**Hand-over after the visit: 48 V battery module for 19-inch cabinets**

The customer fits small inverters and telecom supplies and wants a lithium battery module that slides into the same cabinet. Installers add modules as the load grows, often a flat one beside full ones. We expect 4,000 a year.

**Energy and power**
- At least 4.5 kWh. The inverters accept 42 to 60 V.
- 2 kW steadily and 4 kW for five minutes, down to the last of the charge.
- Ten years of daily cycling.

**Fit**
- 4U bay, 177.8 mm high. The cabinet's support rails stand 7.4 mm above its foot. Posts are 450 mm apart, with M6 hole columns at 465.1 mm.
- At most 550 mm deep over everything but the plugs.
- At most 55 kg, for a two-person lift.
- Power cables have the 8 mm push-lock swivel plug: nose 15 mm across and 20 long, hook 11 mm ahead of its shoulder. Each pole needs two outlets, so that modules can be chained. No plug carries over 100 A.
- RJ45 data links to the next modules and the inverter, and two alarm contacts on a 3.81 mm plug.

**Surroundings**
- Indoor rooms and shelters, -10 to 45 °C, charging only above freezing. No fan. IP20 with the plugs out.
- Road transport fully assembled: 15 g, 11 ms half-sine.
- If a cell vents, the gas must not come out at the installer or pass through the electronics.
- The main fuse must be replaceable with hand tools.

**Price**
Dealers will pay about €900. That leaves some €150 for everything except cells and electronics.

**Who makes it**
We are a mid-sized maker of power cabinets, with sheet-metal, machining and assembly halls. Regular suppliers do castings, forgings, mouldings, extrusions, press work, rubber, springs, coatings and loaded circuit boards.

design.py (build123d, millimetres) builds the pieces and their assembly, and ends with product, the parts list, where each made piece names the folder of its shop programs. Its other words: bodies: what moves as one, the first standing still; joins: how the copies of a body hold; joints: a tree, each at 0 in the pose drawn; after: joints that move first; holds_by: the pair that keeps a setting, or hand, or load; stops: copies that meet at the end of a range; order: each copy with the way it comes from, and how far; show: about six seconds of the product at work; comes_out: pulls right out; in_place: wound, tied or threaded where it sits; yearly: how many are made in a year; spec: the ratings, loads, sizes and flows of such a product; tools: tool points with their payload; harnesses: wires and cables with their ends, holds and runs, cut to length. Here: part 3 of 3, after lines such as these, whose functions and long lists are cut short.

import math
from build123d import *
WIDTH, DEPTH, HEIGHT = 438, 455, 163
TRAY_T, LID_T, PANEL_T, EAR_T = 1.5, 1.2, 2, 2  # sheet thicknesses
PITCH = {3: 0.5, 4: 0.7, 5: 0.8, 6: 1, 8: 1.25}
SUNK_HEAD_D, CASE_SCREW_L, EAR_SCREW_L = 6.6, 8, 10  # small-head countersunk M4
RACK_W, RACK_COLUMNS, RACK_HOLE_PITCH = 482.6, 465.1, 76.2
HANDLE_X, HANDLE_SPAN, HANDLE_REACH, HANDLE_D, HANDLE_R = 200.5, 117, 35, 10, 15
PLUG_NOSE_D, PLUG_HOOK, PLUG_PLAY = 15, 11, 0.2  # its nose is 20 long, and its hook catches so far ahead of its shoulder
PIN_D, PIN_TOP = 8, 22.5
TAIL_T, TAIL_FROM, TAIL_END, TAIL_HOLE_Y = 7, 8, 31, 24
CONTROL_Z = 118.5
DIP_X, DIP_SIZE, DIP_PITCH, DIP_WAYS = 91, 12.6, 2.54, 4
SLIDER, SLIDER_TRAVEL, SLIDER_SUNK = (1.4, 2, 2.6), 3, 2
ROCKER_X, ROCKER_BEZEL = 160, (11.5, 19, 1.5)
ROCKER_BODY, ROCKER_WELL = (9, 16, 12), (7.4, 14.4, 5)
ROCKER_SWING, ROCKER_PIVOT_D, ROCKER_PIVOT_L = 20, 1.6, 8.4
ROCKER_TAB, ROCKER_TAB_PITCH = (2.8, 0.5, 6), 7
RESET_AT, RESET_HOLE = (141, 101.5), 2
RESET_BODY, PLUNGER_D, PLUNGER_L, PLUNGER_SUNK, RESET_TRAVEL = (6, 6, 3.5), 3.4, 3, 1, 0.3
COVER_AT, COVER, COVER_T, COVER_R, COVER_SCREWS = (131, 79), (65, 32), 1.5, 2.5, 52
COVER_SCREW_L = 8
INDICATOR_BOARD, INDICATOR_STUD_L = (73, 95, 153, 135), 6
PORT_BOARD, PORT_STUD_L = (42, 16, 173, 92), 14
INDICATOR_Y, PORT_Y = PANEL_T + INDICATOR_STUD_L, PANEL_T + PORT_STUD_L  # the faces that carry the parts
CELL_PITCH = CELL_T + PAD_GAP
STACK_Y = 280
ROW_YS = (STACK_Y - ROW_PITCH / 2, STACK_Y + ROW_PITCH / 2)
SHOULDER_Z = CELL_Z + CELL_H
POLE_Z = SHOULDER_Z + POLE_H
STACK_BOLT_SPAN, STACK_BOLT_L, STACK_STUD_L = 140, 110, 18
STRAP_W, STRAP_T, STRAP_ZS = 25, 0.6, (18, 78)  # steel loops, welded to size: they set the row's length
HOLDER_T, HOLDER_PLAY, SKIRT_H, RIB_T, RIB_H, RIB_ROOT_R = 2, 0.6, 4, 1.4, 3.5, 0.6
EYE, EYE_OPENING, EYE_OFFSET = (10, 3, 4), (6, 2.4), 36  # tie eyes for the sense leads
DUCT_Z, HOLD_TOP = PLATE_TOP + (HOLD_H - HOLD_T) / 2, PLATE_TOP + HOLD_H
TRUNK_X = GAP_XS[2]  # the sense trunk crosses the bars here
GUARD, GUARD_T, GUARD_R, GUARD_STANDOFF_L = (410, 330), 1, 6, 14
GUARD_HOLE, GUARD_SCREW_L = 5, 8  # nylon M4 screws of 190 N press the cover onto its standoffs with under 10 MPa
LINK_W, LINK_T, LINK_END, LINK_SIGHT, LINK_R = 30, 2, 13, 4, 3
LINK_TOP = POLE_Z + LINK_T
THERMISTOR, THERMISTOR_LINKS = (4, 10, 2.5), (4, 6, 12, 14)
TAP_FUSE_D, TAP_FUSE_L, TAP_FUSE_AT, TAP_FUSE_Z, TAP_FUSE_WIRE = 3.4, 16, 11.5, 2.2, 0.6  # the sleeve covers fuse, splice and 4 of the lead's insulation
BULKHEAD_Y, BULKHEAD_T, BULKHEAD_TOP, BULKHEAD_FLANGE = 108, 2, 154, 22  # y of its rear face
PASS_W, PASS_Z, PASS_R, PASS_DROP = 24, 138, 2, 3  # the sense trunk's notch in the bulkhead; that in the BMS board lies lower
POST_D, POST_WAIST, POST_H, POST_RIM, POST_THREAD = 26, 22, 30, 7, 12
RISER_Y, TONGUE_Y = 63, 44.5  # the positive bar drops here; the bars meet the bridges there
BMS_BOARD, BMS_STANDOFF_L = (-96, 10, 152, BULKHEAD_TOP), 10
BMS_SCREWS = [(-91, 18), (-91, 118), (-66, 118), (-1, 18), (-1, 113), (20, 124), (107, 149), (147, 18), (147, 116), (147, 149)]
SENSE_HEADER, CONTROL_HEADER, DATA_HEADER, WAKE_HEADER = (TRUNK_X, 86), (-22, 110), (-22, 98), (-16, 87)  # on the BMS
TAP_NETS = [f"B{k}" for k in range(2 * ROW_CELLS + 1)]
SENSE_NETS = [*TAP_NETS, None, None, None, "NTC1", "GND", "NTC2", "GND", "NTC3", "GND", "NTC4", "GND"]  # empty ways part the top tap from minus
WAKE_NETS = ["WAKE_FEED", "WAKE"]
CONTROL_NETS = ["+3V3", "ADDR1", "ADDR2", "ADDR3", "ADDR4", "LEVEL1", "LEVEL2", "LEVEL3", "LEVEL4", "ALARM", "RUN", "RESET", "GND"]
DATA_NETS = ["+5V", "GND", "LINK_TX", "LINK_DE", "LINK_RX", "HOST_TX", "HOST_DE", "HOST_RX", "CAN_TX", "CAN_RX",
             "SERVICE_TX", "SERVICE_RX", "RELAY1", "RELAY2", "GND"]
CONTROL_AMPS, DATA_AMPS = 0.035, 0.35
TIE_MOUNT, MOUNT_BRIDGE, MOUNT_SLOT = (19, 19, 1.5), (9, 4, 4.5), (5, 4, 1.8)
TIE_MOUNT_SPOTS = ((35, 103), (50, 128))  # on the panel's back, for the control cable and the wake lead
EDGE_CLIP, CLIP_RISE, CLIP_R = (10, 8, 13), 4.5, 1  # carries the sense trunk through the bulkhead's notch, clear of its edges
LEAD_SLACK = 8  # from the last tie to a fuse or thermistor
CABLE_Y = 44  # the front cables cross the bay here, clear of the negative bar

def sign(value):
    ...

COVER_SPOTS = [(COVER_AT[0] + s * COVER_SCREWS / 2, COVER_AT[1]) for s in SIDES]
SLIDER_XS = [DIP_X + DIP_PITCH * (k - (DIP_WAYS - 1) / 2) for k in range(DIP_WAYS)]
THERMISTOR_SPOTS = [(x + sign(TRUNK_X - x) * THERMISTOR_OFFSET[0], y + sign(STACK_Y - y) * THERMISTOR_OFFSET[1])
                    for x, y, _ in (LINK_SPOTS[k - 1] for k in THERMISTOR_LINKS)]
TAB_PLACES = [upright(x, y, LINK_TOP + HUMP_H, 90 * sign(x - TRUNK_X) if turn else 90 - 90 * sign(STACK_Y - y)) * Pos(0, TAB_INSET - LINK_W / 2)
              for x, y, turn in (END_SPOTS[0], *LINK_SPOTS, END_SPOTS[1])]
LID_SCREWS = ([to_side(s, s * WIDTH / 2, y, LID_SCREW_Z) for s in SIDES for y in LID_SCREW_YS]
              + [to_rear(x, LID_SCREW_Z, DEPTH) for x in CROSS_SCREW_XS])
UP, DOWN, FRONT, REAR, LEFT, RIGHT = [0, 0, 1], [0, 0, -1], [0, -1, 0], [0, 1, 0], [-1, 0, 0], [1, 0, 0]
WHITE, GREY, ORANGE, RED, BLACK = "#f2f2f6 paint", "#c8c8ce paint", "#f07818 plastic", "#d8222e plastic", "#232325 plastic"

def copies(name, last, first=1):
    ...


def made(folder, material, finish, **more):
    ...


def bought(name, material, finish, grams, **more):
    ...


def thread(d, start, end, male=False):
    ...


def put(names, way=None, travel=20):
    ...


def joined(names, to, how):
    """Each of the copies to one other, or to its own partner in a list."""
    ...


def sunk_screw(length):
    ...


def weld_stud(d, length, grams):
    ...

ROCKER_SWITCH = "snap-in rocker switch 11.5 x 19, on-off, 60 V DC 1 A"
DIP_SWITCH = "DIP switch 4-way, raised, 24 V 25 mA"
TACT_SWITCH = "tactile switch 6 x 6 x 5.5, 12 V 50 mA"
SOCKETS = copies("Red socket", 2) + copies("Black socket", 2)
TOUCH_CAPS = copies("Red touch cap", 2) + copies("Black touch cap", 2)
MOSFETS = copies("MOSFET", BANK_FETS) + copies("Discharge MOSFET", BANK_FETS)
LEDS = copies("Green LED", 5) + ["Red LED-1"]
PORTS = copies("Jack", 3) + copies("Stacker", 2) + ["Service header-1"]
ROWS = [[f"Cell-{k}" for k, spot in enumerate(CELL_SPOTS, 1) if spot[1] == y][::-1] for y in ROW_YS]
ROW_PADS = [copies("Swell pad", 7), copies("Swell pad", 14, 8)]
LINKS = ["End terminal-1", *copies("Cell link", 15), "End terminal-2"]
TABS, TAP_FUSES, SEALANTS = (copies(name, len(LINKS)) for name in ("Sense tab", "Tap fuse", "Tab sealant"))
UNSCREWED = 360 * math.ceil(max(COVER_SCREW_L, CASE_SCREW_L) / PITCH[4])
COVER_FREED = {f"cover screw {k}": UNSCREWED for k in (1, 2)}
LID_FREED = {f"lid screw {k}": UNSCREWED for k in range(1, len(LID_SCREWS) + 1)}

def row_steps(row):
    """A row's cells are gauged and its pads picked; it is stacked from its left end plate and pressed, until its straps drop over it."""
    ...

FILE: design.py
# The electrics:
#   Power, 51.2 V, 50 A without end and 100 A at most: cell 16 + > end terminal 2 > fuse 160 A > positive bar > bridge 1 > red sockets;
#     black sockets > bridge 2 > negative bar > board terminal 1 > MOSFET banks > shunts > board terminal 2
#     > battery bar > end terminal 1 > cell 1 -.
#   Pre-charge, 0.5 A: a resistor and a MOSFET of its own bridge the discharge bank until the inverter's capacitors are full.
#   Charge limiter, 10 A: a choke and a MOSFET of its own bridge the charge bank, so that a flat module levels with its neighbours.
#   Branch across the sockets, 10 A: board terminal 3 > fuse 16 A > freewheel diodes, and the limiter's diode and capacitors > board terminal 1.
#     The capacitors charge with 27 mA at most. A reversed source or a failed part blows this fuse; the discharge bank then blocks up to 117 V.
#   BMS supply, 51.2 V, 0.1 A: positive bar > board terminal 3 > fuse 1 A > 12 V for the gates > 5 V > 3.3 V.
#     Two isolated converters pass the 12 V on to the upper measuring chip and to the limiter's controller, which stand on other grounds.
#   Rocker, 0.3 mA: wake lead > latch > enable pin of the 12 V converter; switched off, both banks open and the sockets give no current.
#     The controller drops the latch when any one cell is flat; a charger, or the rocker switched off and on, starts it again.
#   17 cell taps, 0.1 A while balancing, each through a fuse of 1 A on its link: sense harness > two stacked measuring chips of 8 cells > gate drives.
#   4 thermistors: sense harness > controller, which opens the banks on heat or frost.
#   3.3 V, 35 mA: control cable > LEDs, address switch and reset on the indicator board.
#   5 V, 0.35 A: data cable > port board, which isolates RS485, CAN and the service header and carries the two alarm relays.
#   Dry contacts, 30 V, 1 A: relays > pin strips > contact board > contact header.
#   Earth: M5 screw in the front panel; the case screws bond tray, lid, ears and bulkhead. Both poles float.
def sense_harness():
    """A trunk crosses the hold-down bars; three branches run along the tie eyes. It is finished and tested before its links meet the cells."""
    ends, wires = {}, []
    for k, (net, fuse, place) in enumerate(zip(TAP_NETS, TAP_FUSES, TAB_PLACES)):
        ends[net.lower()] = {"on": fuse, "by": "lead", "out": [round(v) for v in place.y_axis.direction], "row": UP,
                             "at": list((place * Pos(0, TAP_FUSE_AT + TAP_FUSE_L, TAP_FUSE_Z)).position)}
        wires.append([net, f"bms.{k + 1}", f"{net.lower()}.1", "AWG24 red" if k else "AWG24 black", 0.1])
    for k, (x, y) in enumerate(THERMISTOR_SPOTS, 1):
        way, pin = sign(STACK_Y - y), SENSE_NETS.index(f"NTC{k}") + 1
        ends[f"t{k}"] = {"on": f"Thermistor-{k}", "by": "lead", "out": [0, way, 0], "row": RIGHT,
                         "at": [x, y + way * THERMISTOR[1] / 2, LINK_TOP + THERMISTOR[2] / 2]}
        wires += [[f"NTC{k}", f"bms.{pin}", f"t{k}.1", "AWG26 white", 0.001], ["GND", f"bms.{pin + 1}", f"t{k}.2", "AWG26 black", 0.001]]

    on_eye = SHOULDER_Z + HOLDER_T + EYE[2] + 2
    holds = {"edge": {"tie": "Edge clip-1", "at": [TRUNK_X, BULKHEAD_Y - BULKHEAD_T / 2, PASS_Z + CLIP_RISE + 4.5], "along": REAR,
                      "after": "Stack bolt-1"},
             **{f"bar{k}": {"tie": f"Trunk mount-{k}", "at": [TRUNK_X, y, HOLD_TOP + MOUNT_BRIDGE[2] + 3.5], "along": REAR} for k, y in enumerate(ROW_YS, 1)}}
    runs = [{"via": ["bms", 135, [TRUNK_X, RISER_Y, POLE_Z], "edge", 53, "front", 37, "bar1", 37, "middle", 138, "bar2", 37, "rear"], "cover": "tape"}]
    lines = {"front": ROW_YS[0] - EYE_OFFSET, "middle": ROW_YS[0] + EYE_OFFSET, "rear": ROW_YS[1] + EYE_OFFSET}
    holds |= {line: {"at": [TRUNK_X, y, HOLD_TOP], "along": REAR} for line, y in lines.items()}
    for name, end in ends.items():
        at = end["at"]
        line = min(lines, key=lambda line: abs(lines[line] - at[1]))
        way, y, last = sign(at[0] - TRUNK_X), lines[line], line
        for k in range(1, int((abs(at[0] - TRUNK_X) - LINK_W / 2) / CELL_PITCH) + 1):
            eye = f"{line}{'R' if way > 0 else 'L'}{k}"
            if eye not in holds:
                holds[eye] = {"tie": f"Cell holder-{1 + (y > STACK_Y)}", "at": [TRUNK_X + way * k * CELL_PITCH, y, on_eye], "along": [way, 0, 0]}
                runs.append([last, 59 if k == 1 else 53, eye])
            last = eye
        runs.append([last, round(math.dist(at, holds[last]["at"])) + LEAD_SLACK, name])
    ends["bms"] = {"board": "BMS board-1", "ref": "J1", "after": "Bar bolt M8-1"}  # plugged once the stack's minus and plus are bolted to the BMS
    return {"name": "Sense harness", "after": "Thermistor-1", "ends": ends, "holds": holds, "runs": runs, "wires": wires}


def board_cable(name, nets, amps, header, board, run, holds):
    """Pin to pin, from a header on the BMS to the one on the back of a panel board."""
    supply = {nets[0]: ["AWG26 red", amps], "GND": ["AWG26 black", amps]}
    return {"name": name, "after": "Bar bolt M6-9", "holds": holds, "runs": [{"via": ["bms", *run, "panel"], "cover": "braid"}],
            "ends": {"bms": {"board": "BMS board-1", "ref": header}, "panel": {"board": board, "ref": "J1"}},
            "wires": [[net, f"bms.{k}", f"panel.{k}", *supply.get(net, ["AWG26 white", 0.01])] for k, net in enumerate(nets, 1)]}


def panel_tie(k):
    x, z = TIE_MOUNT_SPOTS[k - 1]
    return {"tie": {"tie": f"Tie mount-{k}", "at": [x, PANEL_T + MOUNT_BRIDGE[2] + 2.5, z], "along": RIGHT}}


product = {
    "name": "48 V LiFePO4 rack battery module",
    "yearly": 4000,
    "pieces": {
        "Tray": made("tray", "steel DC01", GREY),
        "Lid": made("lid", "steel DC01", GREY),
        "Front panel": made("front_panel", "steel DC01", WHITE),
        "Rack ear": made("rack_ear", "steel DC01", WHITE),
        "Service cover": made("service_cover", "steel DC01", WHITE),
        "Handle": made("handle", "mild steel S235", "chrome"),
        "Bulkhead": made("bulkhead", "steel DC01", "zinc steel"),
        "Red socket": made("socket_body", "PA6-GF30 V0", RED),
        "Black socket": made("socket_body", "PA6-GF30 V0", BLACK),
        "Socket pin": made("socket_pin", "copper ETP", "silver",
                           threads=[{"male": False, "d": 6, "pitch": PITCH[6], "from": [0, TAIL_T / 2, -TAIL_HOLE_Y], "to": [0, -TAIL_T / 2, -TAIL_HOLE_Y]}]),
        "Red touch cap": made("touch_cap", "PA6 V0", RED),
        "Black touch cap": made("touch_cap", "PA6 V0", BLACK),
        "Socket gasket": made("socket_gasket", "rubber EPDM", "black rubber"),
        "Socket bridge": made("socket_bridge", "copper ETP", "tin"),
        # The three bars have orange epoxy between their laps, which are tinned
        "Positive bar": made("positive_bar", "copper ETP", ORANGE),
        "Negative bar": made("negative_bar", "copper ETP", ORANGE),
        "Battery bar": made("battery_bar", "copper ETP", ORANGE),
        "Board terminal": made("board_terminal", "copper ETP", "tin"),
        "BMS board": made("bms_board", "FR4", "#1c6b3c plastic"),
        "Indicator board": made("indicator_board", "FR4", "#1c6b3c plastic"),
        "Port board": made("port_board", "FR4", "#1c6b3c plastic"),
        "Contact board": made("contact_board", "FR4", "#1c6b3c plastic"),
        "Heat sink": made("heat_sink", "aluminium 6063-T6", "aluminium"),
        "Thermal pad": made("thermal_pad", "silicone", "grey rubber"),  # a soft ceramic-filled grade, 3 W/m K
        "Floor liner": made("floor_liner", "G10 laminate", "#d8c850 plastic"),
        "Side liner": made("side_liner", "vulcanised fibre", "vulcanised fibre"),
        "Separator": made("separator", "polyester film", "white plastic"),
        "Swell pad": made("swell_pad", "foam", "black rubber"),  # firm microcellular polyurethane, 0.16 MPa at 35% squeeze and 0.8 at 70%
        "End plate": made("end_plate", "aluminium 6061-T6", "aluminium"),
        "Cell holder": made("cell_holder", "PC-ABS V0", BLACK),
        "Hold-down bar": made("hold_down_bar", "structural steel S355", GREY),
        "Vent gasket": made("vent_gasket", "foam", "grey rubber"),  # flame-retardant silicone foam, 0.03 MPa at this squeeze
        "Cell link": made("cell_link", "aluminium 1050-H14", "aluminium"),
        "End terminal": made("end_terminal", "aluminium 1050-H14", "nickel"),  # nickel on the bolted lap only, bare at the welds
        "Sense tab": made("sense_tab", "nickel alloy 200", "nickel"),
        "Tab sealant": made("tab_sealant", "cast polyurethane", "#1e6fe0 plastic"),
        "Cell cover": made("cell_cover", "PC V0", "clear"),

        "Cell": bought("prismatic LiFePO4 cell 3.2 V 100 Ah, 160 x 50 x 118.5, film-wrapped", "aluminium 3003-H14", "#2a62b8 plastic", 1980),
        "Strap": bought(f"stainless strapping {STRAP_W} x {STRAP_T}, quarter-hard, welded loop", "stainless spring steel 301", "stainless steel", 140,
                        flexible=True),
        "Tap fuse": bought("axial subminiature fuse 1 A 125 V DC, breaks 300 A, with its AWG24 lead spliced on under adhesive-lined shrink sleeve",
                           "copper", "white plastic", 0.3),
        "Thermistor": bought("NTC thermistor 10 k, flat epoxy head, with leads", "epoxy", BLACK, 0.5),
        "Fuse": bought("strip fuse 61, 160 A 80 V DC, 6 kA, sand-filled ceramic, M8", "copper", "#e6e0d0 plastic", 35),
        "Post insulator": bought("busbar post insulator 26 x 30, M8 brass inserts", "BMC", "#a82a20 plastic", 38,
                                 threads=[thread(8, 0, POST_THREAD), thread(8, POST_H, POST_H - POST_THREAD)]),
        "MOSFET": bought("N-channel MOSFET IPT015N10N5, TO-leadless, 100 V 300 A, 1.5 milliohm, 0.6 W", "epoxy", BLACK, 0.8),
        "Discharge MOSFET": bought("N-channel MOSFET IPT025N15NM6, TO-leadless, 150 V 260 A, 2.5 milliohm, 1 W", "epoxy", BLACK, 0.8),
        "Sink spacer": bought("brass spacer 3.2 x 6 x 4, nickel-plated", "brass", "nickel", 0.7),
        "Jack": bought("RJ45 jack 8P8C, shielded, vertical", "brass", "nickel", 5, inside=BLACK),
        "Contact header": bought("pluggable terminal header 3.81, 4-way, vertical, 8 A", "PA6", "#2c8a3c plastic", 1.2),
        "Stacker": bought("board-stacking pin strip 1 x 2, 2.54 pitch, 5.08 high, 3 A", "PBT-GF30", BLACK, 0.2),
        "Service header": bought("box header 2 x 5, 2.54 pitch", "PBT-GF30", BLACK, 1.2),
        **dict.fromkeys(("Tie mount", "Trunk mount"), bought("self-adhesive cable tie mount 19 x 19", "PA6", "white plastic", 0.7)),
        "Edge clip": bought("push-on edge clip with cable tie mount, for 1 to 3 mm sheet", "PA6", BLACK, 0.9),
        "Green LED": bought("green LED lamp 3 mm on spacer, 2.1 V 5 mA", "epoxy", "#58c070 plastic", 0.2),
        "Red LED": bought("red LED lamp 3 mm on spacer, 1.9 V 7 mA", "epoxy", "#c02028 plastic", 0.2),
        "Address switch": bought(DIP_SWITCH, "PBT-GF30", RED, 1.4),
        "Address slider": bought(DIP_SWITCH, "acetal (POM)", RED, 0.01),
        "Reset switch": bought(TACT_SWITCH, "PA6", BLACK, 0.25),
        "Reset plunger": bought(TACT_SWITCH, "PA6", BLACK, 0.03),
        "Rocker case": bought(ROCKER_SWITCH, "PA6", BLACK, 2.2),
        "Rocker": bought(ROCKER_SWITCH, "PA6", BLACK, 0.4),

        "Ear screw": sunk_screw(EAR_SCREW_L),
        **dict.fromkeys(("Sill screw", "Lid screw", "Bulkhead screw"), sunk_screw(CASE_SCREW_L)),
        **dict.fromkeys(("Panel nut", "Lid nut", "Bulkhead nut", "Socket nut", "Cover nut"), {"bought": "CLINCH M4"}),
        **dict.fromkeys(("Bridge nut", "Terminal nut"), {"bought": "CLINCH M6"}),
        **dict.fromkeys(("Indicator screw", "Port screw"), {"bought": "ISO7045 M3x6"}),
        "Cell cover screw": bought(f"nylon pan head screw M4x{GUARD_SCREW_L}, cross recess", "PA6", "white plastic", 0.3,
                                   threads=[thread(4, 0, -GUARD_SCREW_L, male=True)]),
        "BMS screw": {"bought": "ISO4762 M3x6"},  # an angled key reaches them from above, and the BMS lifts out with the front in place
        **dict.fromkeys(("Handle screw", "Hold-down screw"), {"bought": "ISO4762 M5x12"}),
        **dict.fromkeys(("Stack washer", "Hold-down washer"), {"bought": "ISO7089 M5"}),
        "Handle washer": bought("heavy washer DIN 7349, 5.3 x 15 x 2", "steel", "zinc steel", 2.4),
        "Earth washer": bought("serrated lock washer DIN 6798 A, 5.3 x 10", "spring steel", "zinc steel", 0.3),  # drawn without teeth
        "Earth nut": {"bought": "CLINCH M5"},
        "Earth screw": {"bought": "ISO7045 M5x10", "finish": "stainless steel"},
        "Cover screw": {"bought": f"ISO7045 M4x{COVER_SCREW_L}", "finish": "stainless steel"},
        "Socket screw": {"bought": "ISO7380 M4x10", "finish": "stainless steel"},
        "Sink screw": {"bought": "ISO7045 M3x10"},
        "Stack bolt": {"bought": f"ISO4762 M5x{STACK_BOLT_L}"},
        "Post bolt": {"bought": "ISO4017 M8x14"},
        "Bar bolt M6": {"bought": "ISO4017 M6x12"},
        "Bar bolt M8": {"bought": "ISO4017 M8x16"},
        "Conical washer M6": bought("conical washer DIN 6796, 6.4 x 14 x 1.5", "spring steel", "zinc steel", 1.4),
        **dict.fromkeys(("Conical washer M8", "Post washer"), bought("conical washer DIN 6796, 8.4 x 18 x 2", "spring steel", "zinc steel", 3.1)),
        "BMS standoff": {"bought": f"STANDOFF M3x{BMS_STANDOFF_L}"},
        "Cell cover standoff": {"bought": f"STANDOFF M4x{GUARD_STANDOFF_L}"},
        "Indicator stud": weld_stud(3, INDICATOR_STUD_L, 0.7),
        "Port stud": weld_stud(3, PORT_STUD_L, 1.9),
        "Stack stud": weld_stud(5, STACK_STUD_L, 4.6),
    },
    "bodies": {
        "case": ["Tray-1"],
        "rocker": ["Rocker-1"],
        "reset plunger": ["Reset plunger-1"],
        **{f"slider {k}": [f"Address slider-{k}"] for k in range(1, DIP_WAYS + 1)},
        **{f"cover screw {k}": [f"Cover screw-{k}"] for k in (1, 2)},
        "service cover": ["Service cover-1"],
        **{name: [screw] for name, screw in zip(LID_FREED, copies("Lid screw", 11))},
        "lid": ["Lid-1", *copies("Lid nut", 11)],
    },
    "joins": [
        # Clinch nuts and standoffs hold by the sheet that flows into an undercut, not by interference
        *joined(copies("Panel nut", 11) + copies("Socket nut", 16) + copies("Cover nut", 2) + ["Earth nut-1"], "Front panel-1", "press"),
        *joined(copies("Lid nut", 11), "Lid-1", "press"),
        *joined(copies("Bulkhead nut", 7) + copies("BMS standoff", len(BMS_SCREWS)), "Bulkhead-1", "press"),
        *joined(copies("Cell cover standoff", 3), "Hold-down bar-1", "press"),
        *joined(copies("Cell cover standoff", 6, 4), "Hold-down bar-2", "press"),
        *joined(copies("Bridge nut", 2), copies("Socket bridge", 2), "press"),
        *joined(copies("Terminal nut", 3), copies("Board terminal", 3), "press"),
        *joined(copies("Indicator stud", 4) + copies("Port stud", 6), "Front panel-1", "weld"),  # capacitor-discharge stud welds
        *joined(copies("Stack stud", 8), "Tray-1", "weld"),  # the same, through one template, with an offset chuck beside the walls
        *joined(SOCKETS, copies("Socket pin", 4), "overmould"),
        *joined(TOUCH_CAPS, copies("Socket pin", 4), "snap"),
        ["Rocker case-1", "Front panel-1", "snap"],
        *joined(LEDS + ["Address switch-1", "Reset switch-1"], "Indicator board-1", "solder"),
        *joined(PORTS, "Port board-1", "solder"),
        *joined(copies("Stacker", 2) + ["Contact header-1"], "Contact board-1", "solder"),
        *joined(MOSFETS + copies("Board terminal", 3), "BMS board-1", "solder"),
        *joined(copies("Tie mount", 2), "Front panel-1", "glue"),
        *joined(copies("Trunk mount", 2), copies("Hold-down bar", 2), "glue"),
        ["Edge clip-1", "Bulkhead-1", "clamp"],  # drawn without its sprung steel claws
        ["Thermal pad-1", "Heat sink-1", "glue"],
        # Liners, separators, pads and vent gaskets are self-adhesive
        ["Floor liner-1", "Tray-1", "glue"],
        *joined(copies("Separator", 4), [cells[end] for cells in ROWS for end in (0, -1)], "glue"),
        *[join for k in range(4) for join in joined(ROWS[k // 2], f"Side liner-{k + 1}", "glue")],
        *[join for cells, pads in zip(ROWS, ROW_PADS) for join in joined(pads, cells, "glue")],
        *joined(copies("Vent gasket", 2), copies("Cell holder", 2), "glue"),
        # The pads' push draws each strap to 825 N
        *[[f"Strap-{2 * row + a}", f"End plate-{2 * row + b}", "tie"] for row in (0, 1) for a in (1, 2) for b in (1, 2)],
        # Laser welds through the links into the poles
        *joined(copies("Cell link", 15), copies("Cell", 15), "weld"),
        *joined(copies("Cell link", 15), copies("Cell", 16, 2), "weld"),
        *joined(copies("End terminal", 2), ["Cell-1", "Cell-16"], "weld"),
        *joined(TABS, LINKS, "weld"),  # ultrasonic, with nothing melted, on an anvil before the links go onto the cells
        *joined(TAP_FUSES, TABS, "solder"),
        *joined(SEALANTS, LINKS, "glue"),
        *joined(copies("Thermistor", 4), [f"Cell link-{k}" for k in THERMISTOR_LINKS], "glue"),
    ],
    "joints": [
        {"name": "on-off", "type": "hinge", "on": "case", "moves": "rocker", "at": [ROCKER_X, 0, CONTROL_Z], "axis": LEFT,
         "range": [0, ROCKER_SWING], "holds_by": ["Rocker case-1", "Rocker-1"]},
        {"name": "reset", "type": "slide", "on": "case", "moves": "reset plunger", "axis": REAR, "range": [0, RESET_TRAVEL],
         "at": [RESET_AT[0], INDICATOR_Y - RESET_BODY[2], RESET_AT[1]]},
        *[{"name": f"address {k}", "type": "slide", "on": "case", "moves": f"slider {k}", "at": [x, SLIDER_SUNK / 2, CONTROL_Z], "axis": UP,
           "range": [0, SLIDER_TRAVEL], "holds_by": ["Address switch-1", f"Address slider-{k}"]} for k, x in enumerate(SLIDER_XS, 1)],
        *[{"name": f"cover screw {k}", "type": "screw", "on": "case", "moves": f"cover screw {k}", "at": [x, 0, z], "axis": FRONT,
           "pitch": PITCH[4], "range": [0, UNSCREWED], "comes_out": True} for k, (x, z) in enumerate(COVER_SPOTS, 1)],
        {"name": "service cover", "type": "slide", "on": "case", "moves": "service cover", "at": [COVER_AT[0], 0, COVER_AT[1]], "axis": FRONT,
         "range": [0, COVER_SCREW_L], "comes_out": True, "after": COVER_FREED},
        {"name": "lid", "type": "slide", "on": "case", "moves": "lid", "at": [0, DEPTH / 2, HEIGHT], "axis": UP,
         "range": [0, HEIGHT], "comes_out": True, "after": LID_FREED, "holds_by": "hand"},  # unscrewed and lifted off to reach the fuse
        *[{"name": name, "type": "screw", "on": "lid", "moves": name, "at": list(place.position), "axis": [round(v) for v in place.z_axis.direction],
           "pitch": PITCH[4], "range": [0, UNSCREWED], "comes_out": True} for name, place in zip(LID_FREED, LID_SCREWS)],
    ],
    "stops": [
        {"joint": "reset", "at": RESET_TRAVEL, "between": ["Reset plunger-1", "Reset switch-1"]},
        *[{"joint": f"address {k}", "at": end, "between": [f"Address slider-{k}", "Address switch-1"]}
          for k in range(1, DIP_WAYS + 1) for end in (0, SLIDER_TRAVEL)],
        {"joint": "service cover", "at": 0, "between": ["Service cover-1", "Front panel-1"]},
        *[{"joint": "lid", "at": 0, "between": ["Lid-1", seat]} for seat in ("Front panel-1", "Tray-1")],
    ],
    "order": [
        *[{"group": f"row {row + 1}", "steps": row_steps(row)} for row in (0, 1)],
        *[{"group": f"hold-down {k}", "steps": [
            put(f"Hold-down bar-{k}"), put(copies("Cell cover standoff", 3 * k, 3 * k - 2), DOWN, 40), put(f"Trunk mount-{k}", UP)]} for k in (1, 2)],
        *[{"group": f"link {k}", "steps": [put(name), put(tab, UP)]} for k, (name, tab) in enumerate(zip(LINKS, TABS))],
        # Built and wired away from the cells, in the fixture that then carries it onto them and clamps its links for the laser
        {"group": "contact system", "steps": [
            put(copies("Cell holder", 2)), put(copies("Vent gasket", 2), UP),
            *[put(f"@link {k}", UP) for k in range(len(LINKS))],
            put("@hold-down 1", UP), put("@hold-down 2", UP, 40),
            # The fused leads are soldered into their tabs, tied down and tested; only then are the beads poured
            put(TAP_FUSES, UP, 40), put(copies("Thermistor", 4), UP, 40), {"put": SEALANTS, "in_place": "poured"}]},
        {"group": "stack", "steps": [
            put("@row 1"), put("@row 2", REAR), put("@contact system", UP),
            put(copies("Hold-down washer", 8), UP, 40), put(copies("Hold-down screw", 8), UP, 50)]},
        *[{"group": f"terminal {k}", "steps": [put(f"Board terminal-{k}"), put(f"Terminal nut-{k}", REAR)]} for k in (1, 2, 3)],
        {"group": "sink", "steps": [put("Heat sink-1"), put("Thermal pad-1", REAR)]},

        {"group": "BMS", "steps": [
            put("BMS board-1"), put(MOSFETS, FRONT), *[put(f"@terminal {k}", FRONT) for k in (1, 2, 3)],
            put(copies("Sink spacer", 4), FRONT), put("@sink", FRONT, 30), put(copies("Sink screw", 4), REAR)]},
        {"group": "bulkhead", "steps": [
            put("Bulkhead-1"), put(copies("Bulkhead nut", 2), RIGHT), put(copies("Bulkhead nut", 4, 3), LEFT), put(copies("Bulkhead nut", 7, 5), UP),
            put(copies("BMS standoff", len(BMS_SCREWS)), REAR), put(copies("Post insulator", 3), UP, 40),
            put(copies("Post washer", 3), DOWN), put(copies("Post bolt", 3), DOWN),
            put("@BMS", FRONT, 50), put(copies("BMS screw", len(BMS_SCREWS)), FRONT, 40), put("Edge clip-1", UP, 30)]},
        # A socket's body is moulded round its pin, not pushed on
        *[{"group": f"socket {k}", "steps": [put(f"Socket pin-{k}"), put(body, FRONT, 40), put(tip, FRONT)]}
          for k, (body, tip) in enumerate(zip(SOCKETS, TOUCH_CAPS), 1)],
        *[{"group": f"bridge {k}", "steps": [put(f"Socket bridge-{k}"), put(f"Bridge nut-{k}", DOWN)]} for k in (1, 2)],
        {"group": "indicators", "steps": [
            put("Indicator board-1"), put(LEDS, FRONT), put(["Address switch-1", *copies("Address slider", DIP_WAYS)], FRONT),
            put(["Reset switch-1", "Reset plunger-1"], FRONT)]},
        {"group": "contacts", "steps": [put("Contact board-1"), put("Contact header-1", FRONT)]},
        {"group": "ports", "steps": [put("Port board-1"), put(PORTS, FRONT), put("@contacts", FRONT)]},
        {"group": "front", "steps": [
            put("Front panel-1"), put(copies("Indicator stud", 4) + copies("Port stud", 6), REAR, 30),
            put(copies("Panel nut", 4), RIGHT), put(copies("Panel nut", 8, 5), LEFT), put(copies("Panel nut", 11, 9), UP, 8),
            put(copies("Socket nut", 16) + copies("Cover nut", 2) + ["Earth nut-1"], REAR, 30),
            put(copies("Handle", 2), FRONT), put(copies("Handle washer", 4), REAR, 30), put(copies("Handle screw", 4), REAR, 40),
            put(copies("Socket gasket", 4), FRONT), *[put(f"@socket {k}", FRONT, 40) for k in range(1, 5)], put(copies("Socket screw", 16), FRONT, 40),
            put("@bridge 1", REAR, 30), put("@bridge 2", REAR, 30), put(copies("Conical washer M6", 4), UP), put(copies("Bar bolt M6", 4), UP),
            put("@indicators", REAR, 30), put(copies("Indicator screw", 4), REAR), put("@ports", REAR, 30), put(copies("Port screw", 6), REAR),
            put(["Rocker case-1", "Rocker-1"], FRONT, 30), put("Earth washer-1", FRONT), put("Earth screw-1", FRONT),
            put("Service cover-1", FRONT), put(copies("Cover screw", 2), FRONT), put(copies("Tie mount", 2), REAR, 30)]},
        {"group": "lid", "steps": [
            put("Lid-1"), put(copies("Lid nut", 4), RIGHT), put(copies("Lid nut", 8, 5), LEFT), put(copies("Lid nut", 11, 9), FRONT)]},

        put("Tray-1"), put(copies("Stack stud", 8), UP, HEIGHT), put("Floor liner-1", UP, HEIGHT),
        put("@bulkhead", UP, HEIGHT),
        put(copies("Bulkhead screw", 2), LEFT), put(copies("Bulkhead screw", 4, 3), RIGHT), put(copies("Bulkhead screw", 7, 5), DOWN),
        put("@front", FRONT, 70), put(copies("Sill screw", 3), DOWN),
        put("Rack ear-1", LEFT), put(copies("Ear screw", 4), LEFT, 30), put("Rack ear-2", RIGHT), put(copies("Ear screw", 8, 5), RIGHT, 30),
        put("@stack", UP, HEIGHT), put(copies("Stack washer", 8), UP, 50), put(copies("Stack bolt", 8), UP, HEIGHT),
        # Each bar is bolted at its far end first, and takes its place on the board terminal without strain
        put(["Positive bar-1", "Negative bar-1", "Battery bar-1"], UP, HEIGHT),
        put([*copies("Conical washer M6", 6, 5), "Conical washer M8-3"], UP, HEIGHT), put([*copies("Bar bolt M6", 6, 5), "Bar bolt M8-3"], UP, HEIGHT),
        *[{"put": copies(name, 9, 7), "path": [[0, -20, 0], [0, 0, HEIGHT / 2]]} for name in ("Conical washer M6", "Bar bolt M6")],
        put("Cell cover-1", UP), put(copies("Cell cover screw", 6), UP, 30),
        put("Fuse-1", UP, 50), put(copies("Conical washer M8", 2), UP, 50), put(copies("Bar bolt M8", 2), UP, 60),
        put("@lid", UP, 30),
        put(copies("Lid screw", 4), LEFT), put(copies("Lid screw", 8, 5), RIGHT), put(copies("Lid screw", 11, 9), REAR),
    ],
    "harnesses": [
        sense_harness(),
        board_cable("Control cable", CONTROL_NETS, CONTROL_AMPS, "J2", "Indicator board-1", [120, "tie", 95], panel_tie(1)),
        board_cable("Data cable", DATA_NETS, DATA_AMPS, "J3", "Port board-1", [150, [0, CABLE_Y, DATA_HEADER[1]]], {}),
        {"name": "Wake lead", "after": "Bar bolt M6-9", "holds": panel_tie(2),
         "ends": {"bms": {"board": "BMS board-1", "ref": "J4"},
                  "rocker": {"on": "Rocker case-1", "by": "spade 2.8", "at": [ROCKER_X, ROCKER_BODY[2], CONTROL_Z], "out": REAR, "row": UP,
                             "pitch": ROCKER_TAB_PITCH}},
         "runs": [{"via": ["bms", 135, "tie", 135, "rocker"], "cover": "twisted"}],
         "wires": [[net, f"bms.{k}", f"rocker.{k}", "AWG24 yellow", 0.001] for k, net in enumerate(WAKE_NETS, 1)]},
    ],
    "show": [
        {"move": {"address 1": SLIDER_TRAVEL, "address 3": SLIDER_TRAVEL}, "seconds": 0.5},
        {"move": {"on-off": ROCKER_SWING}, "seconds": 0.4},
        {"light": True, "seconds": 0.8},
        {"move": {"reset": RESET_TRAVEL}, "seconds": 0.2},
        {"move": {"reset": 0}, "seconds": 0.2},
        {"move": COVER_FREED, "seconds": 1},
        {"move": {"service cover": COVER_SCREW_L}, "seconds": 0.6},
        {"move": {"on-off": 0}, "seconds": 0.3},
        {"light": False, "seconds": 0.2},
        {"move": LID_FREED, "seconds": 0.8},
        {"move": {"lid": HEIGHT}, "seconds": 1.5},
    ],
    "spec": {
        "size": [RACK_W, DEPTH + HANDLE_REACH + HANDLE_D / 2, HEIGHT],
        "grams": 45800,
        "volts": 51.2, "amps": 100, "hz": 0, "ka": 4, "watts_lost": 140,  # the last two from an estimated 14 milliohm in all
        "cooling": "natural air", "ip": 20,
        "loads": [*[{"on": f"Handle-{k}", "newtons": 450, "way": FRONT} for k in (1, 2)],  # the whole weight on either handle
                  {"on": "Handle-2", "newtons": 200, "way": LEFT},  # steered onto the rails
                  *[{"on": socket, "newtons": 100, "way": way} for socket, way in zip(SOCKETS[::2], (REAR, DOWN))]],  # a plug pushed home, a cable's pull
        "mates": [["Rack ear-1", "rack 19"], ["Rack ear-2", "rack 19"], ["Fuse-1", "strip fuse 61"], ["Post insulator-1", "strip holder 61"],
                  ["Earth nut-1", "M5"], ["Jack-1", "RJ45 jack"], ["Contact header-1", "pluggable header 3.81"],
                  ["Service header-1", "box header 2.54"],
                  *[[socket, f"storage connector, {PIN_D} mm pin, push-lock swivel plug with a nose of {PLUG_NOSE_D}"] for socket in SOCKETS[::2]]],
        "swap": {"pull": FRONT, "grip": "Handle-1", "release": "four M6 rack screws", "live": False, "tools": True},
    },
}
